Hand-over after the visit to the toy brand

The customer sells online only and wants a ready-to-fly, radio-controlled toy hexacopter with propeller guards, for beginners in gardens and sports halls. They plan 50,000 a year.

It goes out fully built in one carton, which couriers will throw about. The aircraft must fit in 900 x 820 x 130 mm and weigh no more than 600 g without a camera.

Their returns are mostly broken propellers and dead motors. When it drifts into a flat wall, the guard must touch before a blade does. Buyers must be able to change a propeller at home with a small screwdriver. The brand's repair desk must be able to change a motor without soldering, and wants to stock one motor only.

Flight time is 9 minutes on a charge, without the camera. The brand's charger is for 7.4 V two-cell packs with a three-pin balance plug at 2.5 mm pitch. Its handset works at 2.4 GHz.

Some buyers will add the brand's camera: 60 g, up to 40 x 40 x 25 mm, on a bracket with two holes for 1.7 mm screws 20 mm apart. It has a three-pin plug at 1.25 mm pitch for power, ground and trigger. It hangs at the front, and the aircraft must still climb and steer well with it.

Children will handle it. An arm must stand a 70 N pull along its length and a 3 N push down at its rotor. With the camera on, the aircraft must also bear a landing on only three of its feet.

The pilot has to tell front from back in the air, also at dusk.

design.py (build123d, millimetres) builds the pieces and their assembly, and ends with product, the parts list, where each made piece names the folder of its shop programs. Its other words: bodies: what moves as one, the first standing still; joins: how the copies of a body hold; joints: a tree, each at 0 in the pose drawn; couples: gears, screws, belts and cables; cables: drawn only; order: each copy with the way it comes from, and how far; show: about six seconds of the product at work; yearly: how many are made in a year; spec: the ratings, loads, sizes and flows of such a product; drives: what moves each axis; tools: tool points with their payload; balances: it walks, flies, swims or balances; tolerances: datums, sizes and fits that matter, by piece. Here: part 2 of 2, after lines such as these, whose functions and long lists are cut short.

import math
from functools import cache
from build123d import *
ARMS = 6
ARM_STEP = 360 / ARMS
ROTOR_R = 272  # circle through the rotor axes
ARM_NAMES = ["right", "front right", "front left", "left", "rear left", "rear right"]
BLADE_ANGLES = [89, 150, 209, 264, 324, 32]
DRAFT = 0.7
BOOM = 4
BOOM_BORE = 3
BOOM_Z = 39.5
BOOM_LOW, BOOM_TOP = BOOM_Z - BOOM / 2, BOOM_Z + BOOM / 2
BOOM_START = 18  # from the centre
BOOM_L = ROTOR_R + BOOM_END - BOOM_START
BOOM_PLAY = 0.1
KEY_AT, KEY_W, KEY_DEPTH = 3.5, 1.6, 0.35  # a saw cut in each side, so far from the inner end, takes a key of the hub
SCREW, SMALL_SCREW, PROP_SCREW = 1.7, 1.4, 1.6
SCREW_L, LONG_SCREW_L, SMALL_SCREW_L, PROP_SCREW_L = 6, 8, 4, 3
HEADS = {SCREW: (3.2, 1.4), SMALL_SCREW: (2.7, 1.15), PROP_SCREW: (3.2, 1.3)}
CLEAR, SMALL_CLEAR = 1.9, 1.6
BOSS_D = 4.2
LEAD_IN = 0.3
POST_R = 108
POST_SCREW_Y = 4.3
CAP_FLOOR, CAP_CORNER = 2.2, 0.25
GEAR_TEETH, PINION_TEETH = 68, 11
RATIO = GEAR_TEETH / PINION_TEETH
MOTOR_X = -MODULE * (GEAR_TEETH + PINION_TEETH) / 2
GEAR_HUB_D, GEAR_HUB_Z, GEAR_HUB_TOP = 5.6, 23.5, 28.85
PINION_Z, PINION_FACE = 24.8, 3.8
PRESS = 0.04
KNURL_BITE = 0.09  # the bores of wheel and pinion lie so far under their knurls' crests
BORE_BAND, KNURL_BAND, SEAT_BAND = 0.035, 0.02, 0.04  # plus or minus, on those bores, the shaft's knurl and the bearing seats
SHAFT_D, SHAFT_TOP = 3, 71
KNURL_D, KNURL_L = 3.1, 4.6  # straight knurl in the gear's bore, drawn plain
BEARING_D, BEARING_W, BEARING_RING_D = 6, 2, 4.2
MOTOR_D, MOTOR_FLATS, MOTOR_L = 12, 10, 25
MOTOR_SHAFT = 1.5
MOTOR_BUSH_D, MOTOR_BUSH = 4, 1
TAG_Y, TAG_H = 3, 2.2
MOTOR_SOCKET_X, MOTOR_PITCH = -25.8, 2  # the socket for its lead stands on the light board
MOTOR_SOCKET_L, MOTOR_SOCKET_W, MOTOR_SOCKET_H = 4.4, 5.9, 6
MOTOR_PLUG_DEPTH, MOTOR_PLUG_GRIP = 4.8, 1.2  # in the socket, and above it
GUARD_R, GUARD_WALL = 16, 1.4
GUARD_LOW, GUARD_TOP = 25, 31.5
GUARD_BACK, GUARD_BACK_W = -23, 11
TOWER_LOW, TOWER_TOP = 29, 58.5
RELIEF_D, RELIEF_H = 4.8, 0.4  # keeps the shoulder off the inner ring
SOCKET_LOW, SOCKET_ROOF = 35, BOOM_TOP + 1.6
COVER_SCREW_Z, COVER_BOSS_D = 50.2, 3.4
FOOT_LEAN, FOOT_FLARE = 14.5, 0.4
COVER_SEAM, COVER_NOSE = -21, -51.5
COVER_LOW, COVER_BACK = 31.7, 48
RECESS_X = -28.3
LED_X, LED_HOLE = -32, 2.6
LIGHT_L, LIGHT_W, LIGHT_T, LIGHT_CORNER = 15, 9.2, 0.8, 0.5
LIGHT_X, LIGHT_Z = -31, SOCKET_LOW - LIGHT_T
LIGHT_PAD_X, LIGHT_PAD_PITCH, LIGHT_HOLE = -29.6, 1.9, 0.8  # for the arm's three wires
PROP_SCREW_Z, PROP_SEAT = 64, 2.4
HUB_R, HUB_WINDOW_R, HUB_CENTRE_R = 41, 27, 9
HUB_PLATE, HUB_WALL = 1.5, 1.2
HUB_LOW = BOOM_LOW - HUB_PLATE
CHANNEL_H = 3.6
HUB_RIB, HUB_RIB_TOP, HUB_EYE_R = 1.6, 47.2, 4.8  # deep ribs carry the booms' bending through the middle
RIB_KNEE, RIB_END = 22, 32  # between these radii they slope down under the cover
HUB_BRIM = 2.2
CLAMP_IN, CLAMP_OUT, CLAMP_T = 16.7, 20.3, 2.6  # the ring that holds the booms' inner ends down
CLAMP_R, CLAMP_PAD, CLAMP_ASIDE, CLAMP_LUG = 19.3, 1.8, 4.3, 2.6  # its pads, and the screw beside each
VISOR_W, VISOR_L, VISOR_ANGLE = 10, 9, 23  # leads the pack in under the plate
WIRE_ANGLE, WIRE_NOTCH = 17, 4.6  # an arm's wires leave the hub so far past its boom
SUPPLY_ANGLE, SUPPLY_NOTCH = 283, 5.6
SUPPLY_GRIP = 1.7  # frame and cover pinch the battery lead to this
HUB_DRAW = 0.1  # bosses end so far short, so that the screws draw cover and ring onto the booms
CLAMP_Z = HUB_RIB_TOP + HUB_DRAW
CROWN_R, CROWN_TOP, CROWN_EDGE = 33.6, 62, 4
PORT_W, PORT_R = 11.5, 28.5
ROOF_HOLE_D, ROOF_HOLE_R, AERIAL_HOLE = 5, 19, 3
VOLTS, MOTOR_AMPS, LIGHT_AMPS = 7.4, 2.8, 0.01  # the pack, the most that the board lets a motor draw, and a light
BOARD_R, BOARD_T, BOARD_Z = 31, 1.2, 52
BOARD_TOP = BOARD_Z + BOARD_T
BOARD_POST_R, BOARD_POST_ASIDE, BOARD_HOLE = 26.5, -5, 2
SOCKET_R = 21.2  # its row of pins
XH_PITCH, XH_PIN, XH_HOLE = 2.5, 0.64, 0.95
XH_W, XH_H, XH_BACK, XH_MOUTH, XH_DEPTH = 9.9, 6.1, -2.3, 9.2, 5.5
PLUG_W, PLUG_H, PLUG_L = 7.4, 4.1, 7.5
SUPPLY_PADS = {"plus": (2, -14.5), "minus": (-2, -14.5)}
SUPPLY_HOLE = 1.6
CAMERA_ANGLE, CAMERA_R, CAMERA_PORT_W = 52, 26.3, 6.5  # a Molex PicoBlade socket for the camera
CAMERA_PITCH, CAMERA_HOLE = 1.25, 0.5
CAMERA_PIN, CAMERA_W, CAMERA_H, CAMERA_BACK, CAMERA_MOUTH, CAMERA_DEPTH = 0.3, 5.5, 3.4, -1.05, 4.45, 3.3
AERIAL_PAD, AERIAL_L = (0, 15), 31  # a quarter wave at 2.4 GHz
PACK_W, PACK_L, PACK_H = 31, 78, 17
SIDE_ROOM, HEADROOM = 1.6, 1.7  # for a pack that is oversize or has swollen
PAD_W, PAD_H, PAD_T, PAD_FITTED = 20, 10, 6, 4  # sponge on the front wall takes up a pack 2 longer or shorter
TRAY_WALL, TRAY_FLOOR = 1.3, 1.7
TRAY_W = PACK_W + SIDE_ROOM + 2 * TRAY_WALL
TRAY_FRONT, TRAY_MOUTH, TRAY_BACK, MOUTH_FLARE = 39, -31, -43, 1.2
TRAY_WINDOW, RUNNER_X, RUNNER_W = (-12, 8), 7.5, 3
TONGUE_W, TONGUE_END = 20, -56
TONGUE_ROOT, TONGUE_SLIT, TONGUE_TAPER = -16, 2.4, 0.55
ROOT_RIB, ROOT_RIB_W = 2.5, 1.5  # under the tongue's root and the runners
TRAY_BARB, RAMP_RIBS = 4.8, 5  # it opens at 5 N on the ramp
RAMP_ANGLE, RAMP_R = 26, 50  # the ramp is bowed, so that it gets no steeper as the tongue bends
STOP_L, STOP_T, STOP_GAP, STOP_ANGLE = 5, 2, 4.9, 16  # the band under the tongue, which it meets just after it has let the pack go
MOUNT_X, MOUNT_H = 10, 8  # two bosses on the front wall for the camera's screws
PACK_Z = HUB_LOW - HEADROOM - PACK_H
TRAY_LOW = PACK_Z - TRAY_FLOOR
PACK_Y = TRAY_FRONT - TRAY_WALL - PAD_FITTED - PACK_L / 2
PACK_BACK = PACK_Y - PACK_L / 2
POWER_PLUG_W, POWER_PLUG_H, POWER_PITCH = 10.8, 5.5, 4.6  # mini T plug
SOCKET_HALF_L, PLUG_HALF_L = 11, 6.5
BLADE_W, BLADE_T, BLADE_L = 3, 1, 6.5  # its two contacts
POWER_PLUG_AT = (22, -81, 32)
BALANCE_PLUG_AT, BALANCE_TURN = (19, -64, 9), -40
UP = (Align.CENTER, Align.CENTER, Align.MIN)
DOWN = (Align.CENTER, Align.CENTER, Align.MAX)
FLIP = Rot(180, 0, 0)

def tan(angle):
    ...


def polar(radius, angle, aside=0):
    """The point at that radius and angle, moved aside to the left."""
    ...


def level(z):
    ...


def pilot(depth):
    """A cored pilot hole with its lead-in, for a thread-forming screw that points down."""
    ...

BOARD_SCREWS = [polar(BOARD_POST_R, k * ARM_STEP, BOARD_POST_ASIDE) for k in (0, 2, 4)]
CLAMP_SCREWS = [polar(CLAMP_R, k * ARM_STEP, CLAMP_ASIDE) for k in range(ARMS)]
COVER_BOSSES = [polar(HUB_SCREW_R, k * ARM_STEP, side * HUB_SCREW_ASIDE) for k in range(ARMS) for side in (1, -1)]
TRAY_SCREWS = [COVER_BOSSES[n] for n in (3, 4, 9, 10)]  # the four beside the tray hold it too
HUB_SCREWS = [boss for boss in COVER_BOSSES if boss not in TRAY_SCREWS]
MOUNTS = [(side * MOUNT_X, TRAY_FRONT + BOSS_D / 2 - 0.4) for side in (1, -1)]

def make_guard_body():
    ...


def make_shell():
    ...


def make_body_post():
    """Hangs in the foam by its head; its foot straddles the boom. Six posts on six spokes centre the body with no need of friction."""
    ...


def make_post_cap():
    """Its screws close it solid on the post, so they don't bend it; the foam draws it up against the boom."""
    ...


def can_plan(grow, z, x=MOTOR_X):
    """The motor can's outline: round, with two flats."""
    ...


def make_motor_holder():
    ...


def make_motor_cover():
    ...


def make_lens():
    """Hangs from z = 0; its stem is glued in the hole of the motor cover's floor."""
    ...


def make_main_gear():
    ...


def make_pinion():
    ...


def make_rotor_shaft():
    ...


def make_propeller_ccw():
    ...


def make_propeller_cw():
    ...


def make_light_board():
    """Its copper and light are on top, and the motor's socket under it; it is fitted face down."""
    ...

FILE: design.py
# ================================================================ Hub
def hub_ribs(channel):
    """A deep wall on each side of a boom's end. One runs on to the eye in the middle; the other stops, and lets the wires out."""
    with BuildPart() as ribs:
        for side, start in ((1, BOOM_START - HUB_WALL), (-1, 0)):
            with BuildSketch(level(BOOM_LOW)):
                with Locations((start, side * (channel + HUB_RIB) / 2)):
                    Rectangle(RIB_END + 1 - start, HUB_RIB, align=(Align.MIN, Align.CENTER))
            extrude(amount=HUB_RIB_TOP - BOOM_LOW, taper=DRAFT)
        with BuildSketch(Plane.XZ):
            low = BOOM_LOW + CHANNEL_H - 2 * LEAD_IN
            Polygon((RIB_KNEE, HUB_RIB_TOP), (RIB_END, low), (HUB_R, low), (HUB_R, HUB_RIB_TOP), align=None)
        extrude(amount=BOOM + HUB_RIB, both=True, mode=Mode.SUBTRACT)
    with BuildPart() as star:
        with PolarLocations(0, ARMS):
            add(ribs.part)
        with Locations((0, 0, BOOM_LOW)):
            flare = (HUB_RIB_TOP - BOOM_LOW) * tan(DRAFT)
            Cone(HUB_EYE_R, HUB_EYE_R - flare, HUB_RIB_TOP - BOOM_LOW, align=UP)
            Cone(HUB_EYE_R - HUB_RIB, HUB_EYE_R - HUB_RIB + flare, HUB_RIB_TOP - BOOM_LOW, align=UP, mode=Mode.SUBTRACT)
    return star.part


@cache
def visor():
    """A ramp over the tray's mouth, on which the pack's nose presses the catch down."""
    root, tip = LEAD_IN - HUB_R + HUB_WALL / 2, (-HUB_R - VISOR_L, HUB_LOW + VISOR_L * tan(VISOR_ANGLE))
    with BuildPart() as ramp:
        with BuildSketch(Plane.YZ):
            Polygon((root, BOOM_LOW), (tip[0], tip[1] + HUB_PLATE), tip, (-HUB_R, HUB_LOW), (root, HUB_LOW), align=None)
        extrude(amount=VISOR_W / 2, both=True)
    return ramp.part


def make_hub_frame():
    channel = BOOM + BOOM_PLAY
    with BuildPart() as frame:
        with BuildSketch(level(HUB_LOW)):
            Circle(HUB_R)
            Circle(HUB_WINDOW_R, mode=Mode.SUBTRACT)
            Circle(HUB_CENTRE_R)
            with PolarLocations(0, ARMS):
                Rectangle(HUB_WINDOW_R + 1, channel + 2 * HUB_RIB + 0.2, align=(Align.MIN, Align.CENTER))
            with Locations(BOARD_SCREWS + CLAMP_SCREWS):
                Circle(BOSS_D / 2 + 0.8)
        extrude(amount=HUB_PLATE)
        chamfer(frame.faces().sort_by(Axis.Z)[0].outer_wire().edges(), LEAD_IN)
        add(visor())
        # Rim and six channels, each with a stop for the boom's end
        with BuildSketch(level(BOOM_LOW)):
            Circle(HUB_R)
            Circle(HUB_R - HUB_WALL, mode=Mode.SUBTRACT)
            with PolarLocations(BOOM_START - HUB_WALL, ARMS):
                Rectangle(HUB_R - BOOM_START + HUB_WALL / 2, channel + 2 * HUB_WALL, align=(Align.MIN, Align.CENTER))
            with PolarLocations(BOOM_START, ARMS):
                Rectangle(HUB_R, channel, align=(Align.MIN, Align.CENTER), mode=Mode.SUBTRACT)
                Rectangle(3 * HUB_WALL, BOOM_BORE, mode=Mode.SUBTRACT)
            with PolarLocations(HUB_R, ARMS, WIRE_ANGLE):
                Rectangle(4 * HUB_WALL, WIRE_NOTCH, mode=Mode.SUBTRACT)
            with PolarLocations(HUB_R, 1, SUPPLY_ANGLE):
                Rectangle(4 * HUB_WALL, SUPPLY_NOTCH, mode=Mode.SUBTRACT)
        extrude(amount=CHANNEL_H, taper=DRAFT)
        with BuildSketch(level(BOOM_LOW)):  # saddle for the battery lead
            with PolarLocations(HUB_R - HUB_WALL, 1, SUPPLY_ANGLE):
                Rectangle(HUB_WALL, SUPPLY_NOTCH + 1)
        extrude(amount=(BOOM - SUPPLY_GRIP) / 2)
        with BuildSketch(level(BOOM_LOW + CHANNEL_H)):
            with PolarLocations(BOOM_START - LEAD_IN, ARMS):
                Rectangle(HUB_R, channel + 2 * LEAD_IN, align=(Align.MIN, Align.CENTER))
        extrude(amount=-2 * LEAD_IN, taper=30, mode=Mode.SUBTRACT)
        add(hub_ribs(channel + 0.02))
        # A key in each wall of each channel
        with BuildSketch(level(BOOM_LOW)):
            with PolarLocations(BOOM_START + KEY_AT, ARMS):
                with GridLocations(0, BOOM + BOOM_PLAY / 2, 1, 2):
                    Rectangle(KEY_W - BOOM_PLAY, 2 * KEY_DEPTH)
        extrude(amount=CHANNEL_H, taper=DRAFT)
        # Posts for the board, cored from both ends; bosses for the ring; seats for the cover's screws
        with Locations([(x, y, BOARD_Z) for x, y in BOARD_SCREWS]):
            Cone(BOSS_D / 2 + 0.15, BOSS_D / 2 - 0.1, BOARD_Z - BOOM_LOW, align=DOWN)
            add(pilot(SCREW_L + 1), mode=Mode.SUBTRACT)
        with Locations([Pos(x, y, HUB_LOW) * FLIP for x, y in BOARD_SCREWS]):
            add(pilot(BOARD_Z - HUB_LOW - SCREW_L - 1 - HUB_WALL), mode=Mode.SUBTRACT)
        with Locations([(x, y, HUB_RIB_TOP) for x, y in CLAMP_SCREWS]):
            Cone(BOSS_D / 2 + 0.05, BOSS_D / 2 - 0.1, HUB_RIB_TOP - BOOM_LOW, align=DOWN)
            add(pilot(HUB_RIB_TOP - BOOM_LOW), mode=Mode.SUBTRACT)
        with Locations([(x, y, BOOM_LOW) for x, y in COVER_BOSSES]):
            Cone(BOSS_D / 2 + 0.9, BOSS_D / 2 + 0.8, HUB_WALL, align=UP)
        with Locations([Pos(x, y, HUB_LOW) * FLIP for x, y in HUB_SCREWS]):
            CounterBoreHole(CLEAR / 2, HEADS[SCREW][0] / 2 + 0.2, HUB_PLATE)  # the heads lie sunk, clear of the pack
        with Locations([Pos(x, y, HUB_LOW) * FLIP for x, y in TRAY_SCREWS]):
            Hole(CLEAR / 2)
    return frame.part


def make_hub_clamp():
    """A ring over the ribs, whose six pads reach down between them onto the booms' inner ends."""
    with BuildPart() as clamp:
        with BuildSketch(level(CLAMP_Z)):
            Circle(CLAMP_OUT)
            Circle(CLAMP_IN, mode=Mode.SUBTRACT)
            with Locations(CLAMP_SCREWS):
                Circle(CLAMP_LUG)
        extrude(amount=CLAMP_T, taper=2 * DRAFT)
        with BuildSketch(level(CLAMP_Z)):
            with PolarLocations(CLAMP_R - 0.1, ARMS):
                Rectangle(CLAMP_PAD, BOOM)
        extrude(amount=BOOM_TOP - CLAMP_Z, taper=DRAFT)
        chamfer(clamp.edges().group_by(Axis.Z)[0].filter_by(lambda edge: edge.length < CLAMP_PAD), LEAD_IN)
        with Locations([(x, y, CLAMP_Z + CLAMP_T) for x, y in CLAMP_SCREWS]):
            Hole(CLEAR / 2)
    return clamp.part


@cache
def crown(inset):
    with BuildPart() as solid:
        height = CROWN_TOP - inset - BOOM_TOP
        with Locations((0, 0, BOOM_TOP)):
            Cone(CROWN_R - inset, CROWN_R - inset - height * tan(2 * DRAFT), height, align=UP)
        fillet(solid.edges().sort_by(Axis.Z)[-1], CROWN_EDGE - inset)
    return solid.part


@cache
def plug_port(width, low):
    with BuildPart() as port:
        with BuildSketch(level(low)):
            with Locations((PORT_R, 0)):
                Rectangle(HUB_R - PORT_R, width, align=(Align.MIN, Align.CENTER))
        extrude(amount=CROWN_TOP - BOOM_TOP, taper=-2 * DRAFT)
    return port.part


def make_hub_cover():
    """Its brim clamps the booms, and its bosses straddle their channels; its crown covers the board."""
    with BuildPart() as cover:
        with Locations((0, 0, BOOM_TOP)):
            Cylinder(HUB_R, HUB_BRIM, align=UP)
        add(crown(0))
        add(crown(HUB_WALL), mode=Mode.SUBTRACT)
        with PolarLocations(0, ARMS, ARM_STEP / 2):
            add(plug_port(PORT_W, BOOM_TOP + HUB_BRIM), mode=Mode.SUBTRACT)
        with PolarLocations(0, 1, CAMERA_ANGLE):
            add(plug_port(CAMERA_PORT_W, BOARD_Z), mode=Mode.SUBTRACT)
        low = BOOM_LOW + HUB_WALL + HUB_DRAW
        with Locations([(x, y, low) for x, y in COVER_BOSSES]):
            Cone(BOSS_D / 2, BOSS_D / 2 + 0.1, BOOM_TOP - low, align=UP)
        chamfer(cover.edges().group_by(Axis.Z)[0], LEAD_IN)
        with Locations([Pos(x, y, low) * FLIP for x, y in COVER_BOSSES]):
            add(pilot(BOOM_TOP + HUB_BRIM - low), mode=Mode.SUBTRACT)
        with BuildSketch(level(BOOM_TOP)):  # rib over the battery lead
            with PolarLocations(HUB_R - HUB_WALL, 1, SUPPLY_ANGLE):
                Rectangle(HUB_WALL, SUPPLY_NOTCH - 0.4)
        extrude(amount=(SUPPLY_GRIP - BOOM) / 2)
        with Locations((0, 0, CROWN_TOP)):
            with PolarLocations(ROOF_HOLE_R, ARMS):
                Hole(ROOF_HOLE_D / 2)
            with Locations(AERIAL_PAD):
                Hole(AERIAL_HOLE / 2)
    return cover.part


def tray_plan(inset, z, back=TRAY_BACK):
    """The tray's outline at that level, with its flared mouth drawn on to back."""
    grow = (z - PACK_Z) * tan(DRAFT) - inset
    flare = MOUTH_FLARE * (back - TRAY_MOUTH) / (TRAY_BACK - TRAY_MOUTH)
    side = (TRAY_W / 2 + grow + flare, back), (TRAY_W / 2 + grow, TRAY_MOUTH), (TRAY_W / 2 + grow, TRAY_FRONT + grow)
    with BuildSketch(level(z)) as plan:
        Polygon(*side, *[(-x, y) for x, y in side[::-1]], align=None)
    return plan.sketch


def under_tongue(y):
    """The floor's underside, which rises from the tongue's root so that the tongue tapers."""
    return y, TRAY_LOW + (TONGUE_ROOT - y) * tan(TONGUE_TAPER)


def on_stop(y, down=0):
    """The top of the band under the tongue, which slopes as the bent tongue does."""
    return y, under_tongue(TRAY_BACK)[1] - STOP_GAP + (y - TRAY_BACK) * tan(STOP_ANGLE) - down


@cache
def stop_gap(back):
    """The room between the tongue and the band, from the band's front edge to back."""
    front = TRAY_BACK + STOP_L
    with BuildPart() as gap:
        with BuildSketch(Plane.YZ):
            Polygon(under_tongue(front), under_tongue(back), on_stop(back), on_stop(front), align=None)
        extrude(amount=TRAY_W, both=True)
        extrude(tray_plan(TRAY_WALL + 0.2, PACK_Z, back), -2 * PACK_Z, mode=Mode.INTERSECT)
    return gap.part


def make_battery_tray():
    """The hub's plate is its roof."""
    band, rib = TRAY_BACK + STOP_L, TRAY_WINDOW[0] - ROOT_RIB_W
    with BuildPart() as tray:
        extrude(tray_plan(0, HUB_LOW), -HUB_LOW, taper=DRAFT)
        # From the side: the band at the rear, and walls that fall away so that fingers reach the pack
        with BuildSketch(Plane.YZ):
            Polygon((TRAY_FRONT + 1, TRAY_LOW), (TRAY_FRONT + 1, HUB_LOW), (TRAY_MOUTH, HUB_LOW), (TRAY_BACK, PACK_Z + TRAY_BARB), on_stop(TRAY_BACK, STOP_T),
                    on_stop(band - 0.2, STOP_T), under_tongue(band), under_tongue(TONGUE_ROOT), align=None)
        extrude(amount=TRAY_W, both=True, mode=Mode.INTERSECT)
        extrude(tray_plan(TRAY_WALL, HUB_LOW, TONGUE_END), PACK_Z - HUB_LOW, taper=DRAFT, mode=Mode.SUBTRACT)
        add(stop_gap(TONGUE_END), mode=Mode.SUBTRACT)
        # Window with two runners, and the slits beside the tongue
        with BuildSketch(level(PACK_Z)):
            with Locations((0, sum(TRAY_WINDOW) / 2)):
                Rectangle(PACK_W + SIDE_ROOM, TRAY_WINDOW[1] - TRAY_WINDOW[0])
                with GridLocations(2 * RUNNER_X, 0, 2, 1):
                    Rectangle(RUNNER_W, PACK_L, mode=Mode.SUBTRACT)
            with Locations((0, (TONGUE_ROOT + TONGUE_END) / 2)):
                with GridLocations(TONGUE_W + TONGUE_SLIT, 0, 2, 1):
                    SlotOverall(TONGUE_ROOT - TONGUE_END, TONGUE_SLIT, rotation=90)
        extrude(amount=-TRAY_FLOOR, mode=Mode.SUBTRACT)
        with BuildSketch(level(TRAY_LOW)):  # ribs keep the tongue's root from twisting
            with Locations((0, rib)):
                Rectangle(PACK_W + SIDE_ROOM + TRAY_WALL, ROOT_RIB_W)
                with GridLocations(2 * RUNNER_X, 0, 2, 1):
                    Rectangle(ROOT_RIB_W, TRAY_WINDOW[1] + ROOT_RIB - rib, align=(Align.CENTER, Align.MIN))
        extrude(amount=-ROOT_RIB, taper=2 * DRAFT)
        # The tongue's end: the pack rides up a ribbed ramp and is caught square; a thumb on the ramp lets it go
        with BuildSketch(Plane.YZ):
            Polygon(under_tongue(band), (band, PACK_Z), (TONGUE_END, PACK_Z), under_tongue(TONGUE_END), align=None)
        extrude(amount=TONGUE_W / 2, both=True)
        add(tray_barb())
        # Four ears, and the two bosses for a camera
        with BuildSketch(level(HUB_LOW)):
            for x, y in TRAY_SCREWS:
                root = math.copysign(TRAY_W / 2 - TRAY_WALL / 2, x)
                with Locations(((x + root) / 2, y)):
                    Rectangle(abs(x - root), BOSS_D + 1.4)
                with Locations((x, y)):
                    Circle(BOSS_D / 2 + 0.7)
                    Circle(CLEAR / 2, mode=Mode.SUBTRACT)
        extrude(amount=-HUB_PLATE)
        with Locations([(x, y, HUB_LOW) for x, y in MOUNTS]):
            Cone(BOSS_D / 2, BOSS_D / 2 + 0.15, MOUNT_H, align=DOWN)
        with Locations([Pos(x, y, HUB_LOW - MOUNT_H) * FLIP for x, y in MOUNTS]):
            add(pilot(MOUNT_H), mode=Mode.SUBTRACT)
    return tray.part


@cache
def tray_barb():
    crest = PACK_BACK - TRAY_WALL + LEAD_IN, PACK_Z + TRAY_BARB
    toe = crest[0] - TRAY_BARB / tan(RAMP_ANGLE), PACK_Z
    with BuildPart() as barb:
        with BuildSketch(level(PACK_Z)):
            with Locations((0, PACK_BACK)):
                Rectangle(TONGUE_W, TRAY_WALL + 0.2, align=(Align.CENTER, Align.MAX))
                with GridLocations((TONGUE_W - TRAY_WALL) / (RAMP_RIBS - 1), 0, RAMP_RIBS, 1):
                    Rectangle(TRAY_WALL, PACK_BACK - TONGUE_END, align=(Align.CENTER, Align.MAX))
        extrude(amount=TRAY_BARB, taper=DRAFT)
        with BuildSketch(Plane.YZ):
            with BuildLine():
                Polyline(crest, (TONGUE_END, crest[1]), (TONGUE_END, PACK_Z), toe)
                RadiusArc(toe, crest, RAMP_R)
            make_face()
        extrude(amount=TONGUE_W, both=True, mode=Mode.SUBTRACT)
    return barb.part


def make_control_board():
    with BuildPart() as board:
        with BuildSketch():
            Circle(BOARD_R)
            with Locations(BOARD_SCREWS):
                Circle(BOARD_HOLE / 2, mode=Mode.SUBTRACT)
            with PolarLocations(SOCKET_R, ARMS, ARM_STEP / 2):
                with GridLocations(0, XH_PITCH, 1, 3):
                    Circle(XH_HOLE / 2, mode=Mode.SUBTRACT)
            with Locations(*SUPPLY_PADS.values()):
                Circle(SUPPLY_HOLE / 2, mode=Mode.SUBTRACT)
            with Locations(AERIAL_PAD):
                Circle(LIGHT_HOLE / 2, mode=Mode.SUBTRACT)
            with PolarLocations(CAMERA_R, 1, CAMERA_ANGLE):
                with GridLocations(0, CAMERA_PITCH, 1, 3):
                    Circle(CAMERA_HOLE / 2, mode=Mode.SUBTRACT)
        extrude(amount=BOARD_T)
    return board.part


# ================================================================ Bought parts
def make_boom():
    with BuildPart() as boom:
        with BuildSketch(Plane.YZ):
            RectangleRounded(BOOM, BOOM, 0.3)
            Circle(BOOM_BORE / 2, mode=Mode.SUBTRACT)
        extrude(amount=BOOM_L)
        with Locations((KEY_AT, BOOM / 2, 0), (KEY_AT, -BOOM / 2, 0)):
            Box(KEY_W, 2 * KEY_DEPTH, BOOM, mode=Mode.SUBTRACT)
    return boom.part


def make_motor_can():
    """Its front face is on z = 0, and its shaft points down."""
    with BuildPart() as can:
        extrude(can_plan(0, 0, 0), MOTOR_L)
        chamfer(can.edges().group_by(Axis.Z)[0] + can.edges().group_by(Axis.Z)[-1], LEAD_IN)
        with Locations((0, 0, -MOTOR_BUSH)):
            Cylinder(MOTOR_BUSH_D / 2, MOTOR_L + 2 * MOTOR_BUSH, align=UP)
            Cylinder(MOTOR_SHAFT / 2 + 0.02, MOTOR_L + MOTOR_BUSH, align=UP, mode=Mode.SUBTRACT)
        with Locations((0, 0, 2)):
            Cylinder(MOTOR_FLATS / 2 - 0.8, MOTOR_L - 6, align=UP, mode=Mode.SUBTRACT)
        with Locations((0, TAG_Y, MOTOR_L), (0, -TAG_Y, MOTOR_L)):
            Box(0.3, 1.5, TAG_H, align=UP)  # solder tags
        with Locations((TAG_Y, TAG_Y, MOTOR_L)):
            Hole(0.5, 0.3)  # the dot by its plus tag
        with Locations([Plane((0, side * MOTOR_FLATS / 2, MOTOR_L - 3.5), z_dir=(0, side, 0)) for side in (1, -1)]):
            Hole(1.1, 0.5)  # brush windows
    return can.part


def make_motor_rotor():
    with BuildPart() as rotor:
        low = PINION_Z - GUARD_TOP
        with Locations((0, 0, low)):
            Cylinder(MOTOR_SHAFT / 2, MOTOR_L - 0.2 - low, align=UP)
        chamfer(rotor.edges().sort_by(Axis.Z)[0], 0.15)
        with BuildSketch(level(low)):  # straight knurl for the pinion
            with PolarLocations(MOTOR_SHAFT / 2, 10):
                RegularPolygon(0.12, 4)
        extrude(amount=PINION_FACE - LEAD_IN, mode=Mode.SUBTRACT)
        with Locations((0, 0, 2.1)):
            Cylinder(MOTOR_FLATS / 2 - 1.1, MOTOR_L - 6.2, align=UP)  # armature
    return rotor.part


def make_bearing_outer():
    with BuildPart() as ring:
        Cylinder(BEARING_D / 2, BEARING_W, align=UP)
        Cylinder(RELIEF_D / 2 + 0.1, BEARING_W, align=UP, mode=Mode.SUBTRACT)
        with Locations((0, 0, 0.2)):
            Cylinder(RELIEF_D / 2 + 0.1, BEARING_W - 0.4, align=UP)  # balls and cage
        Hole(BEARING_RING_D / 2 + 0.02)
    return ring.part


def make_ring(outside, bore, width):
    with BuildPart() as ring:
        Cylinder(outside / 2, width, align=UP)
        Hole(bore / 2)
    return ring.part


def make_screw(d, length):
    """Pan head with a cross recess; the shank points down."""
    head_d, head_h = HEADS[d]
    point = 0.2 if d == PROP_SCREW else 0.8 * d
    with BuildPart() as screw:
        Cylinder(head_d / 2, head_h, align=UP)
        fillet(screw.edges().sort_by(Axis.Z)[-1], head_h * 0.45)
        Cylinder(d / 2, length - point, align=DOWN)
        with Locations((0, 0, point - length)):
            Cone(d / 2 - point / 2, d / 2, point, align=DOWN)
        with BuildSketch(level(head_h)):
            with PolarLocations(0, 2, 0, 180):
                Rectangle(head_d * 0.55, head_d * 0.14)
        extrude(amount=-head_h * 0.6, mode=Mode.SUBTRACT)
    return screw.part


@cache
def plug_nose(tight):
    """The part of a JST XHP-3 plug that enters the socket, with its two keys; it points to -x."""
    with BuildPart() as nose:
        Box(XH_DEPTH, PLUG_W - tight, PLUG_H - tight, align=(Align.MIN, Align.CENTER, Align.CENTER))
        with Locations((0, XH_PITCH, PLUG_H / 2), (0, -XH_PITCH, PLUG_H / 2)):
            Box(XH_DEPTH, 0.8, 1.2, align=(Align.MIN, Align.CENTER, Align.CENTER))
    return nose.part


def make_socket():
    """JST S3B-XH-A: its pins stand on x = 0, its mouth faces +x."""
    floor = XH_MOUTH - XH_DEPTH
    with BuildPart() as socket:
        with Locations((XH_BACK, 0, 0)):
            Box(XH_MOUTH - XH_BACK, XH_W, XH_H, align=(Align.MIN, Align.CENTER, Align.MIN))
            Box(floor - 1.5 - XH_BACK, XH_W - 2, XH_H, align=(Align.MIN, Align.CENTER, Align.MIN), mode=Mode.SUBTRACT)
        with Locations((floor, 0, XH_H / 2)):
            add(plug_nose(PRESS), mode=Mode.SUBTRACT)
        with GridLocations(0, XH_PITCH, 1, 3):
            with Locations((0, 0, XH_H / 2 + XH_PIN / 2)):
                Box(XH_PIN, XH_PIN, XH_H / 2 + 3.4, align=DOWN)
                Box(floor - 1, XH_PIN, XH_PIN, align=(Align.MIN, Align.CENTER, Align.MAX))
    return socket.part

def make_plug():
    with BuildPart() as plug:
        add(plug_nose(0))
        with Locations((XH_DEPTH, 0, 0)):
            Box(PLUG_L - XH_DEPTH, PLUG_W, PLUG_H, align=(Align.MIN, Align.CENTER, Align.CENTER))
        with Locations((PLUG_L, 0, 0)):
            Box(0.8, XH_W - 0.1, PLUG_H + 1, align=(Align.MAX, Align.CENTER, Align.CENTER))
            with GridLocations(0, XH_PITCH, 1, 3):
                Box(1, 1.7, 2.2, align=(Align.MAX, Align.CENTER, Align.CENTER), mode=Mode.SUBTRACT)
    return plug.part


@cache
def motor_plug_nose(tight):
    """The part of the motor's plug that enters its socket, with the key that lets it in one way only; it points down."""
    with BuildPart() as nose:
        Box(MOTOR_SOCKET_L - 1.2 - tight, MOTOR_SOCKET_W - 1 - tight, MOTOR_PLUG_DEPTH, align=DOWN)
        with Locations((0.8 - MOTOR_SOCKET_L / 2, 0, 0)):
            Box(1.6 if tight else 1.2, 1.2, MOTOR_PLUG_DEPTH, align=DOWN)
    return nose.part


def make_motor_socket():
    """Stands on z = 0; its two pins are clipped after soldering."""
    with BuildPart() as socket:
        Box(MOTOR_SOCKET_L, MOTOR_SOCKET_W, MOTOR_SOCKET_H, align=UP)
        with Locations((0, 0, MOTOR_SOCKET_H)):
            add(motor_plug_nose(PRESS), mode=Mode.SUBTRACT)
        with GridLocations(0, MOTOR_PITCH, 1, 2):
            Box(0.5, 0.5, LIGHT_T + 0.6, align=DOWN)
    return socket.part


def make_motor_plug():
    with BuildPart() as plug:
        add(motor_plug_nose(0))
        Box(MOTOR_SOCKET_L - 0.4, MOTOR_SOCKET_W - 0.1, MOTOR_PLUG_GRIP, align=UP)
        with Locations((0, 0, MOTOR_PLUG_GRIP)):
            with GridLocations(0, MOTOR_PITCH, 1, 2):
                Box(1.8, 1.5, 0.6, align=DOWN, mode=Mode.SUBTRACT)
    return plug.part


def make_power_plug(female):
    """One half of the red mini T plug, along +y from where the halves meet; its two blades stand square to each other, so that it fits one way only."""
    tight = PRESS if female else 0
    with BuildPart() as plug:
        Box(POWER_PLUG_W, SOCKET_HALF_L if female else PLUG_HALF_L, POWER_PLUG_H, align=(Align.CENTER, Align.MIN, Align.CENTER))
        fillet(plug.edges().filter_by(Axis.Y), 0.6)
        with BuildSketch(Plane.XZ):
            for side, turn in ((1, 90), (-1, 0)):
                with Locations((side * POWER_PITCH / 2 * (-1 if female else 1), 0)):
                    Rectangle(BLADE_W - tight, BLADE_T - tight, rotation=turn)
        extrude(amount=-BLADE_L if female else BLADE_L, mode=Mode.SUBTRACT if female else Mode.ADD)
    return plug.part


def make_camera_socket():
    """Molex PicoBlade 53048-0310: its pins stand on x = 0, its mouth faces +x."""
    with BuildPart() as socket:
        with Locations((CAMERA_BACK, 0, 0)):
            Box(CAMERA_MOUTH - CAMERA_BACK, CAMERA_W, CAMERA_H, align=(Align.MIN, Align.CENTER, Align.MIN))
        with Locations((CAMERA_MOUTH, 0, CAMERA_H / 2)):
            Box(CAMERA_DEPTH, CAMERA_W - 1, CAMERA_H - 1, align=(Align.MAX, Align.CENTER, Align.CENTER), mode=Mode.SUBTRACT)
        with GridLocations(0, CAMERA_PITCH, 1, 3):
            Box(CAMERA_PIN, CAMERA_PIN, BOARD_T + 0.6, align=DOWN)
            with Locations((CAMERA_MOUTH - CAMERA_DEPTH, 0, CAMERA_H / 2)):
                Box(CAMERA_DEPTH - 1, CAMERA_PIN, CAMERA_PIN, align=(Align.MIN, Align.CENTER, Align.CENTER))
    return socket.part


def make_aerial():
    """Insulated wire, stripped where it passes the board."""
    with BuildPart() as aerial:
        Cylinder(LIGHT_HOLE / 2 + 0.1, AERIAL_L, align=UP)
        Cylinder(LIGHT_HOLE / 2 - 0.1, BOARD_T + 0.5, align=DOWN)
    return aerial.part


def make_battery():
    with BuildPart() as pack:
        Box(PACK_W, PACK_L, PACK_H, align=UP)
        fillet(pack.edges().filter_by(Axis.Y), 2)
    return pack.part


def make_battery_pad():
    """At its free thickness; its glued back is on y = 0."""
    with BuildPart() as pad:
        Box(PAD_W, PAD_T, PAD_H, align=(Align.CENTER, Align.MAX, Align.CENTER))
    return pad.part


# ================================================================ Places
def arm(k):
    return Rot(0, 0, k * ARM_STEP)


def pod(k):
    return arm(k) * Pos(ROTOR_R, 0, 0)


def rotor(k):
    return pod(k) * Rot(0, 0, BLADE_ANGLES[k] - k * ARM_STEP)


def polarity(k):
    """On every second arm the keyed socket is soldered in half round, which swaps the motor's poles; plug and can turn with it. So one motor, with its lead, serves all six"""
    return Rot(0, 0, 180 * (k % 2))


def motor(k):
    return pod(k) * Pos(MOTOR_X, 0, GUARD_TOP) * polarity(k)


def motor_port(k):
    return pod(k) * Pos(MOTOR_SOCKET_X, 0, SOCKET_LOW) * polarity(k)


def lens_seat(k):
    """On the underside of the motor cover's floor, which slopes by its draft."""
    return pod(k) * Pos(LED_X, 0, COVER_LOW + (COVER_SEAM - LED_X) * tan(DRAFT)) * Rot(0, DRAFT, 0)


def port(k):
    return Rot(0, 0, (k + 0.5) * ARM_STEP) * Pos(SOCKET_R, 0, BOARD_TOP)


EACH = range(ARMS)
BEARING_LEVELS = TOWER_LOW, TOWER_TOP - BEARING_W
BLACK_CW, BLACK_CCW, RED_CW, RED_CCW = (0, 4), (3, 5), 2, 1
RED_LENSES, CLEAR_LENSES = (1, 2), (0, 3, 4, 5)

if __name__ == "__main__":
    holder, motor_cover, light_board, boom = make_motor_holder(), make_motor_cover(), make_light_board(), make_boom()
    can, armature, pinion, gear, shaft = make_motor_can(), make_motor_rotor(), make_pinion(), make_main_gear(), make_rotor_shaft()
    outer_ring, inner_ring = make_bearing_outer(), make_ring(BEARING_RING_D, SHAFT_D, BEARING_W)
    motor_socket, motor_plug, lens = make_motor_socket(), make_motor_plug(), make_lens()
    prop_cw, prop_ccw = make_propeller_cw(), make_propeller_ccw()
    post, post_cap, socket, plug = make_body_post(), make_post_cap(), make_socket(), make_plug()
    screw, long_screw = make_screw(SCREW, SCREW_L), make_screw(SCREW, LONG_SCREW_L)
    cover_screw, prop_screw = make_screw(SMALL_SCREW, SMALL_SCREW_L), make_screw(PROP_SCREW, PROP_SCREW_L)
    assembly = Compound(children=[
        Location() * make_hub_frame(),  # Hub frame-1
        Location() * make_hub_clamp(),  # Hub clamp-1
        Location() * make_hub_cover(),  # Hub cover-1
        Location() * make_battery_tray(),  # Battery tray-1
        Location() * make_guard_body(),  # Guard body-1
        Location() * make_shell(),  # Shell-1
        Pos(0, 0, BOARD_Z) * make_control_board(),  # Control board-1
        Pos(*AERIAL_PAD, BOARD_TOP) * make_aerial(),  # Aerial-1
        Rot(0, 0, CAMERA_ANGLE) * Pos(CAMERA_R, 0, BOARD_TOP) * make_camera_socket(),  # Camera socket-1
        Pos(0, PACK_Y, PACK_Z) * make_battery(),  # Battery-1
        Pos(0, TRAY_FRONT - TRAY_WALL, PACK_Z) * Rot(-DRAFT, 0, 0) * Pos(0, 0, PACK_H / 2) * make_battery_pad(),  # Battery pad-1
        Pos(POWER_PLUG_AT) * make_power_plug(False),  # Supply plug-1
        Pos(POWER_PLUG_AT) * Rot(0, 0, 180) * make_power_plug(True),  # Battery socket-1
        Pos(BALANCE_PLUG_AT) * Rot(0, 0, BALANCE_TURN) * Rot(0, -90, 0) * plug,  # Balance plug-1
        *[port(k) * socket for k in EACH],  # Arm socket
        *[port(k) * Pos(XH_MOUTH - XH_DEPTH, 0, XH_H / 2) * plug for k in EACH],  # Arm plug
        *[arm(k) * Pos(BOOM_START, 0, BOOM_Z) * boom for k in EACH],  # Boom
        *[arm(k) * Pos(POST_R, 0, 0) * post for k in EACH],  # Body post
        *[arm(k) * Pos(POST_R, 0, 0) * post_cap for k in EACH],  # Post cap
        *[pod(k) * holder for k in EACH],  # Motor holder
        *[pod(k) * motor_cover for k in EACH],  # Motor cover
        *[lens_seat(k) * lens for k in RED_LENSES],  # Red lens
        *[lens_seat(k) * lens for k in CLEAR_LENSES],  # Clear lens
        *[pod(k) * Pos(LIGHT_X, 0, LIGHT_Z + LIGHT_T) * FLIP * light_board for k in EACH],  # Light board
        *[motor_port(k) * motor_socket for k in EACH],  # Motor socket
        *[motor_port(k) * Pos(0, 0, MOTOR_SOCKET_H) * motor_plug for k in EACH],  # Motor plug
        *[motor(k) * can for k in EACH],  # Motor
        *[motor(k) * armature for k in EACH],  # Motor rotor
        *[pod(k) * Pos(MOTOR_X, 0, 0) * pinion for k in EACH],  # Pinion
        *[pod(k) * Rot(0, 0, 180 / GEAR_TEETH) * gear for k in EACH],  # Main gear
        *[rotor(k) * shaft for k in EACH],  # Rotor shaft
        *[pod(k) * Pos(0, 0, z) * outer_ring for k in EACH for z in BEARING_LEVELS],  # Bearing outer ring
        *[pod(k) * Pos(0, 0, z) * inner_ring for k in EACH for z in BEARING_LEVELS],  # Bearing inner ring
        *[rotor(k) * prop_cw for k in BLACK_CW],  # Black propeller CW
        *[rotor(k) * prop_ccw for k in BLACK_CCW],  # Black propeller CCW
        rotor(RED_CW) * prop_cw,  # Red propeller CW-1
        rotor(RED_CCW) * prop_ccw,  # Red propeller CCW-1
        *[rotor(k) * Pos(0, PROP_SEAT, PROP_SCREW_Z) * Rot(-90, 0, 0) * prop_screw for k in EACH],  # Propeller screw
        *[pod(k) * Pos(RECESS_X, 0, COVER_SCREW_Z) * Rot(0, -90, 0) * cover_screw for k in EACH],  # Cover screw
        *[arm(k) * Pos(POST_R, y, BOOM_LOW - CAP_FLOOR) * FLIP * long_screw for k in EACH for y in (POST_SCREW_Y, -POST_SCREW_Y)],  # Cap screw
        *[Pos(x, y, BOOM_LOW) * FLIP * screw for x, y in HUB_SCREWS],  # Hub screw
        *[Pos(x, y, HUB_LOW - HUB_PLATE) * FLIP * long_screw for x, y in TRAY_SCREWS],  # Tray screw
        *[Pos(x, y, CLAMP_Z + CLAMP_T) * long_screw for x, y in CLAMP_SCREWS],  # Clamp screw
        *[Pos(x, y, BOARD_TOP) * screw for x, y in BOARD_SCREWS],  # Board screw
    ])


# ================================================================ Wiring
MOTOR_WIRE, LIGHT_WIRE, SUPPLY_WIRE, BALANCE_WIRE = 1, 0.8, 2, 1.2  # 24, 28, 18 and 24 AWG
LOOP_R = 49  # the arms' wires loop out so far
TURN_X, TURN_Y = 9.5, 7.6  # and turn into the boom here
PACK_WAY = [(-10, PACK_BACK, 26), (-10, -53, 26), (10, -60, 25), (3, -72, 24), (3, -83, 24)]
BALANCE_WAY = [(-12, PACK_BACK, 31), (-12, -51, 31), (5, -53.5, 31)]


def lead(d, colour, corners, place=Location(), hanging=False):
    """A wire through these corners, each rounded to a little over three diameters, or as widely as it can be if it hangs free."""
    points = [(place * Pos(*corner)).position for corner in corners]
    legs = [b - a for a, b in zip(points, points[1:])]
    through = [(points[0], legs[0])]
    for corner, before, after in zip(points[1:], legs, legs[1:]):
        reach = max(3.2 * d * tan(before.get_angle(after) / 2), 0.45 * min(before.length, after.length) if hanging else 0)
        through += [(corner - before.normalized() * reach, before), (corner + after.normalized() * reach, after)]
    through.append((points[-1], legs[-1]))
    return {"d": d, "finish": colour + " plastic", "through": [["frame", [round(v, 2) for v in p], [round(v, 3) for v in leg.normalized()]] for p, leg in through]}


def abreast(corners, aside):
    """The same way, moved aside to the left in plan."""
    points = [Vector(corner) for corner in corners]
    lefts = [Vector(a.Y - b.Y, b.X - a.X).normalized() for a, b in zip(points, points[1:])]
    return [tuple(p + (a + b) * (aside / (1 + a.dot(b)))) for p, a, b in zip(points, lefts[:1] + lefts, lefts + lefts[-1:])]


def arm_wires(k):
    """The harness, from the arm's plug round the hub's rim and through the boom to the light board; and the motor's own lead, from its tags to its plug."""
    plug_r, plug_z = SOCKET_R + XH_MOUTH - XH_DEPTH + PLUG_L - 1, BOARD_TOP + XH_H / 2
    tag_x, tag_z = ROTOR_R + MOTOR_X - 0.15, GUARD_TOP + MOTOR_L + TAG_H - 0.7
    pad_x, socket_x, socket_z = ROTOR_R + LIGHT_PAD_X, ROTOR_R + MOTOR_SOCKET_X, SOCKET_LOW + MOTOR_SOCKET_H + MOTOR_PLUG_GRIP

    def harness(side, z):
        y, pin = side * 0.6, -side * XH_PITCH
        rim = polar(LOOP_R + 1, WIRE_ANGLE, -0.6 - y)
        return [(*polar(plug_r, ARM_STEP / 2, pin), plug_z), (*polar(LOOP_R, ARM_STEP / 2, pin), plug_z),
                (*rim, z), (TURN_X + y, TURN_Y - y, z), (TURN_X + y, y, z), (pad_x, y, z), (pad_x, side * LIGHT_PAD_PITCH, SOCKET_LOW)]

    def motor_lead(side):
        up, pin = side * (TAG_Y - 0.3), side * MOTOR_PITCH / 2
        return [(tag_x, up, tag_z), (socket_x, up, tag_z), (socket_x, up, COVER_SCREW_Z - 2), (socket_x, pin, socket_z + 1.5), (socket_x, pin, socket_z - 0.6)]

    wires = [lead(LIGHT_WIRE, "red", harness(0, BOOM_Z - 0.65), arm(k))]
    for side, colour in ((1, "red"), (-1, "black")):
        wires += [lead(MOTOR_WIRE, colour, harness(side, BOOM_Z + 0.35), arm(k)), lead(MOTOR_WIRE, colour, motor_lead(-side if k % 2 else side), arm(k))]
    return wires


def supply_wires():
    """From the board to the red plug, on to the pack, and the pack's balance lead."""
    x, y, z = POWER_PLUG_AT
    wires = []
    for pad, side, colour in (("plus", 1, "red"), ("minus", -1, "black")):
        pin, loop = x + side * POWER_PITCH / 2, y - 2 * SOCKET_HALF_L - side * POWER_PITCH / 2
        wires.append(lead(SUPPLY_WIRE, colour, [(*SUPPLY_PADS[pad], BOARD_Z), (*SUPPLY_PADS[pad], BOOM_Z), (*polar(LOOP_R, SUPPLY_ANGLE, side * 1.15), BOOM_Z),
                                                (pin, y + PLUG_HALF_L + 9, z), (pin, y + PLUG_HALF_L, z)], hanging=True))
        *out, last = abreast(PACK_WAY, -side * 0.6 * SUPPLY_WIRE)
        wires.append(lead(SUPPLY_WIRE, colour, [*out, (last[0], loop, last[2]), (pin, loop, z), (pin, y - SOCKET_HALF_L, z)], hanging=True))
    x, y, z = BALANCE_PLUG_AT
    for pin, colour in ((-1, "black"), (0, "white"), (1, "red")):
        out, (u, v) = abreast(BALANCE_WAY, pin * 1.3 * BALANCE_WIRE), polar(0, BALANCE_TURN, pin * XH_PITCH)
        wires.append(lead(BALANCE_WIRE, colour, [*out, (x + u, y + v, out[-1][2]), (x + u, y + v, z + PLUG_L - 1)], hanging=True))
    return wires


# ================================================================ Product
PROPELLERS = {k: f"Black propeller {hand}-{n + 1}" for hand, ks in (("CW", BLACK_CW), ("CCW", BLACK_CCW)) for n, k in enumerate(ks)}
PROPELLERS |= {RED_CW: "Red propeller CW-1", RED_CCW: "Red propeller CCW-1"}
LENSES = {k: f"{colour} lens-{n + 1}" for colour, ks in (("Red", RED_LENSES), ("Clear", CLEAR_LENSES)) for n, k in enumerate(ks)}
MOTOR = "brushed DC motor N50, 10 x 12 x 25, knurled shaft 1.5, 7.4 V, 38000 rpm free, 29500 rpm at 2.4 A, with a lead"
BEARING = "ball bearing MR63, 3 x 6 x 2"
BLACK = "#1c1c1e plastic"
ABOVE, BELOW = [0, 0, 1], [0, 0, -1]


def copies(name, count):
    return [f"{name}-{n + 1}" for n in range(count)]


def pair(name, k):
    return [f"{name}-{2 * k + 1}", f"{name}-{2 * k + 2}"]


def way(angle):
    return [*polar(1, angle), 0]


def put(names, side, travel):
    return {"put": names, "from": side, "travel": travel}


def gauged(d, band, *levels):
    """A round feature on its piece's axis at each level, held to plus or minus band."""
    return {"features": [{"at": [0, 0, round(z, 2)], "d": round(d, 2), "size": [-band, band]} for z in levels]}


def arm_steps(k):
    """One arm, built on the bench from its holder. The cover waits on the boom, well back, while the harness is threaded through, bare ends first,
    and soldered to the light board from below; the motor is then plugged in, and the cover slides home over all of it."""
    n, inboard = k + 1, way(k * ARM_STEP + 180)
    lower, upper = zip(pair("Bearing outer ring", k), pair("Bearing inner ring", k))
    plug_way = [[0, 0, MOTOR_PLUG_DEPTH + 0.3], [3.7 * v for v in inboard], [0, 0, 25]]  # up, out from under the screw's boss, and up
    return [
        {"group": f"shaft {n}", "steps": [{"put": [f"Main gear-{n}"]}, put([f"Rotor shaft-{n}"], BELOW, 55)]},
        {"group": f"light {n}", "steps": [{"put": [f"Light board-{n}"]}, put([f"Motor socket-{n}"], ABOVE, 8)]},
        {"group": f"cover {n}", "steps": [{"put": [f"Motor cover-{n}"]}, put([LENSES[k]], BELOW, 12)]},
        {"group": f"arm {n}", "steps": [
            {"put": [f"Motor holder-{n}"]}, put(list(lower), BELOW, 40), put(list(upper), ABOVE, 8),
            put([f"Motor-{n}", f"Motor rotor-{n}"], ABOVE, 52), put([f"Pinion-{n}"], BELOW, 35), put([f"@shaft {n}"], BELOW, 82),
            put([f"@light {n}"], BELOW, 48), put([f"Boom-{n}"], inboard, 25), {"put": [f"Motor plug-{n}"], "path": plug_way},
            put([f"@cover {n}"], inboard, BOOM_L + 25), put([f"Cover screw-{n}"], inboard, 15),
            put([PROPELLERS[k]], ABOVE, 18), put([f"Propeller screw-{n}"], way(BLADE_ANGLES[k] + 90), 20)]},
    ]


product = {
    "name": "Toy hexacopter with foam propeller guards",
    "yearly": 50000,
    "pieces": {
        "Guard body": {"folder": "guard_body", "material": "foam", "finish": "#242426 plastic"},  # steam-fused polypropylene beads of 40 g a litre, 118 g
        "Shell": {"folder": "shell", "material": "PVC", "finish": "#f56a1a plastic"},
        "Hub frame": {"folder": "hub_frame", "material": "ABS", "finish": BLACK},
        "Hub clamp": {"folder": "hub_clamp", "material": "ABS", "finish": BLACK},
        "Hub cover": {"folder": "hub_cover", "material": "ABS", "finish": BLACK},
        "Battery tray": {"folder": "battery_tray", "material": "ABS", "finish": BLACK},
        "Body post": {"folder": "body_post", "material": "ABS", "finish": BLACK},
        "Post cap": {"folder": "post_cap", "material": "ABS", "finish": BLACK},
        # Both touch a can that nears 110 C in a hard flight; this nylon bears 200
        "Motor holder": {"folder": "motor_holder", "material": "PA6-GF30", "finish": BLACK},
        "Motor cover": {"folder": "motor_cover", "material": "PA6-GF30", "finish": BLACK},
        "Black propeller CW": {"folder": "propeller_cw", "material": "PP", "finish": BLACK},
        "Black propeller CCW": {"folder": "propeller_ccw", "material": "PP", "finish": BLACK},
        "Red propeller CW": {"folder": "propeller_cw", "material": "PP", "finish": "#f0382e plastic"},
        "Red propeller CCW": {"folder": "propeller_ccw", "material": "PP", "finish": "#f0382e plastic"},
        # Clear or tinted, with a matt surface that spreads the light to the sides
        "Red lens": {"folder": "lens", "material": "polycarbonate (PC)", "finish": "#f0382e plastic"},
        "Clear lens": {"folder": "lens", "material": "polycarbonate (PC)", "finish": "white plastic"},
        "Main gear": {"folder": "main_gear", "material": "acetal (POM)", "finish": "white plastic"},  # damp does not swell it into the mesh
        "Pinion": {"folder": "pinion", "material": "PA6", "finish": "white plastic"},
        "Rotor shaft": {"folder": "rotor_shaft", "material": "stainless steel 304", "finish": "stainless steel"},
        "Control board": {"folder": "control_board", "material": "FR4", "finish": "green plastic"},
        "Light board": {"folder": "light_board", "material": "FR4", "finish": "white plastic"},
        "Boom": {"bought": "pultruded carbon fibre tube 4 x 4, bore 3, cut to 221 and notched", "material": "carbon fibre", "finish": "#2a2a2c plastic", "grams": 3},
        "Motor": {"bought": MOTOR, "material": "steel, nickel plated", "finish": "nickel", "grams": 9},
        "Motor rotor": {"bought": MOTOR, "material": "steel", "finish": "steel", "grams": 4},
        "Bearing outer ring": {"bought": BEARING, "material": "bearing steel", "finish": "steel", "grams": 0.15},
        "Bearing inner ring": {"bought": BEARING, "material": "bearing steel", "finish": "steel", "grams": 0.07},
        # Its guard opens only at the cells' own 40 A, against a short circuit
        "Battery": {"bought": "lithium polymer battery pack 2S, 7.4 V, 1600 mAh, 25 C, with 40 A protection board, thermistor and balance lead",
                    "material": "foil pouch in shrink sleeve", "finish": "#1f4fc4 plastic", "grams": 89},
        "Battery pad": {"bought": "self-adhesive EPDM sponge pad 20 x 10 x 6", "material": "foam", "finish": "black rubber", "grams": 0.15},
        "Battery socket": {"bought": "mini T connector, female, 20 A", "material": "PA6", "finish": "red plastic", "grams": 1},
        "Supply plug": {"bought": "mini T connector, male, 20 A", "material": "PA6", "finish": "red plastic", "grams": 0.9},
        "Balance plug": {"bought": "JST XHP-3 plug, 3 A", "material": "PA6", "finish": "white plastic", "grams": 0.3},
        "Arm plug": {"bought": "JST XHP-3 plug, 3 A", "material": "PA6", "finish": "white plastic", "grams": 0.3},
        "Arm socket": {"bought": "JST S3B-XH-A socket, 3 A", "material": "PA6", "finish": "white plastic", "grams": 0.4},
        "Motor plug": {"bought": "keyed wire-to-board plug, 2 pins at 2.0, 3 A", "material": "PA6", "finish": "white plastic", "grams": 0.1},
        "Motor socket": {"bought": "keyed top-entry socket, 2 pins at 2.0, 3 A", "material": "PA6", "finish": "white plastic", "grams": 0.12},
        "Camera socket": {"bought": "Molex PicoBlade 53048-0310 socket, 3 pins at 1.25, 1 A", "material": "PA6", "finish": "white plastic", "grams": 0.1},
        "Aerial": {"bought": "solid hook-up wire 22 AWG, cut to a quarter wave", "material": "copper", "finish": "white plastic", "grams": 0.1},
        "Propeller screw": {"bought": "ISO7045 M1.6x3"},  # with a thread-locking patch
        "Cover screw": {"bought": "TAPPING 1.4x4"},
        "Cap screw": {"bought": "TAPPING 1.7x8"},
        "Hub screw": {"bought": "TAPPING 1.7x6"},
        "Tray screw": {"bought": "TAPPING 1.7x8"},
        "Clamp screw": {"bought": "TAPPING 1.7x8"},
        "Board screw": {"bought": "TAPPING 1.7x6"},
    },
    "bodies": {
        "frame": ["Hub frame-1"],
        **{f"{name} rotor": [PROPELLERS[k], *pair("Bearing inner ring", k), *[f"{p}-{k + 1}" for p in ("Rotor shaft", "Main gear", "Propeller screw")]] for k, name in enumerate(ARM_NAMES)},
        **{f"{name} motor": [f"Motor rotor-{k + 1}", f"Pinion-{k + 1}"] for k, name in enumerate(ARM_NAMES)},
    },
    "joins": [
        ["Shell-1", "Guard body-1", "glue"],  # double-sided tape, since common glue does not hold on this foam
        ["Battery-1", "Battery tray-1", "snap"],
        ["Battery pad-1", "Battery tray-1", "glue"],
        ["Battery socket-1", "Supply plug-1", "press"],  # here and at the other plugs, sprung contacts that a hand pulls apart
        *[[f"{a}-{k + 1}", f"{b}-{k + 1}", how] for k in EACH for a, b, how in (
            ("Boom", "Motor holder", "glue"),  # epoxy, on 180 mm2
            ("Motor", "Motor holder", "press"), ("Pinion", "Motor rotor", "press"), ("Main gear", "Rotor shaft", "press"), ("Light board", "Motor holder", "press"),
            ("Motor socket", "Light board", "solder"), ("Motor plug", "Motor socket", "press"), ("Arm plug", "Arm socket", "press"))],
        *[[ring, f"Motor holder-{k + 1}", "press"] for k in EACH for ring in pair("Bearing outer ring", k)],
        *[[ring, f"Rotor shaft-{k + 1}", "press"] for k in EACH for ring in pair("Bearing inner ring", k)],  # a light push fit, size on size
        *[[name, "Control board-1", "solder"] for name in [*copies("Arm socket", ARMS), "Camera socket-1", "Aerial-1"]],
        *[[LENSES[k], f"Motor cover-{k + 1}", "glue"] for k in EACH],  # a drop of epoxy
    ],
    "tolerances": {
        "Pinion": gauged(MOTOR_SHAFT - KNURL_BITE, BORE_BAND, PINION_Z + PINION_FACE / 2),
        "Main gear": gauged(KNURL_D - KNURL_BITE, BORE_BAND, GEAR_HUB_Z + KNURL_L / 2),
        "Rotor shaft": gauged(KNURL_D, KNURL_BAND, GEAR_HUB_Z + KNURL_L / 2),
        "Motor holder": gauged(BEARING_D - PRESS / 2, SEAT_BAND, *[z + BEARING_W / 2 for z in BEARING_LEVELS]),
    },
    # Each propeller's axis points the way it runs: clockwise and anticlockwise in turn
    "joints": [
        *[{"name": f"{name} rotor", "type": "hinge", "on": "frame", "moves": f"{name} rotor", "at": [*polar(ROTOR_R, k * ARM_STEP), TOWER_TOP], "axis": ABOVE if k % 2 else BELOW}
          for k, name in enumerate(ARM_NAMES)],
        *[{"name": f"{name} motor", "type": "hinge", "on": "frame", "moves": f"{name} motor", "at": [*polar(ROTOR_R + MOTOR_X, k * ARM_STEP), GUARD_TOP], "axis": ABOVE if k % 2 else BELOW}
          for k, name in enumerate(ARM_NAMES)],
    ],
    "couples": [{"follows": f"{name} motor", "drive": f"{name} rotor", "ratio": -RATIO, "between": [f"Pinion-{k + 1}", f"Main gear-{k + 1}"]} for k, name in enumerate(ARM_NAMES)],
    # At 2.4 A a motor gives 4 mN m at 29500 rpm; through 68:11 at 90% that is 22 mN m at 4800 rpm, and 1.5 N of thrust, 1.75 times its share of the weight.
    # Hover takes 12 mN m at 3600 rpm, and 13.5 with the payload; "rated" is what the motor bears for a whole flight, at 1.8 A.
    "drives": [{"joint": f"{name} rotor", "by": [f"Motor-{k + 1}", f"Motor rotor-{k + 1}"], "rated": 0.016, "peak": 0.022, "speed": 28800} for k, name in enumerate(ARM_NAMES)],
    # A camera of up to 40 x 40 x 25 hangs ahead of the tray on its two bosses, no lower than the tray; an estimate
    "tools": [{"on": "Battery tray-1", "at": [0, TRAY_FRONT + 25, 23], "payload_kg": 0.06}],
    "balances": True,
    # Rail VBAT: the pack, 7.4 V (8.4 full), 8 A in flight, 14.4 A at full power and never over 17 A, through its 40 A protection board,
    # the red 20 A plug (the only switch) and 18 AWG to the board's planes.
    # Rail 3V3: the board's regulator, 40 mA, for processor, gyroscope with accelerometer, and radio; the aerial is a wire on the board.
    # Each motor, 2.4 A: VBAT through a 4 A fuse on its arm plug's pin 1, and a 35 A MOSFET with a 3 A flyback diode and a 30 milliohm shunt on pin 3,
    # by two 24 AWG wires through its boom to the light board, and from the socket there by its own lead.
    # That lead's red wire is always on the plus tag: it meets VBAT on the clockwise arms, and the MOSFET on the anticlockwise ones, whose sockets are turned.
    # The processor reads each shunt in every pulse and holds each motor to 2.8 A, at a start, a throttle step or a jam alike.
    # Duty, volts and current give it each motor's speed: one that stands for 0.3 s at any throttle is switched off. The fuse is for a shorted arm or MOSFET.
    # Each light, white, 10 mA: VBAT from its motor's feed, and back by a 28 AWG wire to pin 2 and the one MOSFET that switches all six.
    # The camera's socket: VBAT through a 1 A fuse, ground, and a trigger from the processor.
    # There is no brake, encoder or stop button; the firmware cuts the motors when the signal is lost or the pack is low.
    "cables": [wire for k in EACH for wire in arm_wires(k)] + supply_wires(),
    "order": [
        *[step for k in EACH for step in arm_steps(k)],
        {"group": "board", "steps": [{"put": ["Control board-1"]}, put([*copies("Arm socket", ARMS), "Camera socket-1", "Aerial-1"], ABOVE, 8)]},
        {"group": "tray", "steps": [{"put": ["Battery tray-1"]}, {"put": ["Battery pad-1"], "path": [[0, -PAD_T, 0], [0, 0, 20]]}]},
        {"put": ["Hub frame-1"]},
        *[put([f"@arm {k + 1}"], ABOVE, 85) for k in EACH],
        put(["Hub clamp-1"], ABOVE, 40), put(copies("Clamp screw", ARMS), ABOVE, 15),
        put(["@board"], ABOVE, 40), put(copies("Board screw", len(BOARD_SCREWS)), ABOVE, 15),
        put(["Hub cover-1"], ABOVE, 45), put(copies("Hub screw", len(HUB_SCREWS)), BELOW, 15),
        *[put([f"Arm plug-{k + 1}"], way((k + 0.5) * ARM_STEP), 20) for k in EACH],
        put(["@tray"], BELOW, 45), put(copies("Tray screw", len(TRAY_SCREWS)), BELOW, 30),
        put(["Guard body-1"], ABOVE, 45), put(copies("Body post", ARMS), ABOVE, 80),
        put(copies("Post cap", ARMS), BELOW, 15), put(copies("Cap screw", 2 * ARMS), BELOW, 15),
        put(["Shell-1"], ABOVE, 45), put(["Battery-1"], [0, -1, 0], PACK_L + 10),
        # These three come on the ends of their leads, with the pack and the board
        put(["Balance plug-1"], BELOW, 25), put(["Supply plug-1"], BELOW, 40), put(["Battery socket-1"], [0, -1, 0], 12),
    ],
    "show": [
        {"light": True, "seconds": 0.5},
        {"move": {f"{name} rotor": 360 for name in ARM_NAMES}, "seconds": 1.5},
        {"move": {f"{name} rotor": 1800 for name in ARM_NAMES}, "seconds": 2, "steady": True},
        {"move": {f"{name} rotor": 2880 if k % 2 else 3600 for k, name in enumerate(ARM_NAMES)}, "seconds": 2, "steady": True},
    ],
    # The loads: a foot's share when it stands on three with the payload (in a hard landing the arms spring, and the tray meets the floor at about that load),
    # a knock down on a rotor, and the pull on an arm that a toy must bear.
    "spec": {"size": [804, 731, 118], "grams": 520, "volts": VOLTS, "watts": 60, "run_hours": 0.15,
             "loads": [{"on": "Motor holder-1", "newtons": 2, "way": ABOVE, "at": [ROTOR_R + FOOT_LEAN + GUARD_R - GUARD_WALL / 2, 0, 0]},
                       {"on": "Motor holder-1", "newtons": 3, "way": BELOW, "at": [ROTOR_R, 0, TOWER_TOP]},
                       {"on": "Motor holder-1", "newtons": 70, "way": way(0), "at": [ROTOR_R + GUARD_BACK, 0, BOOM_Z]}]},
}
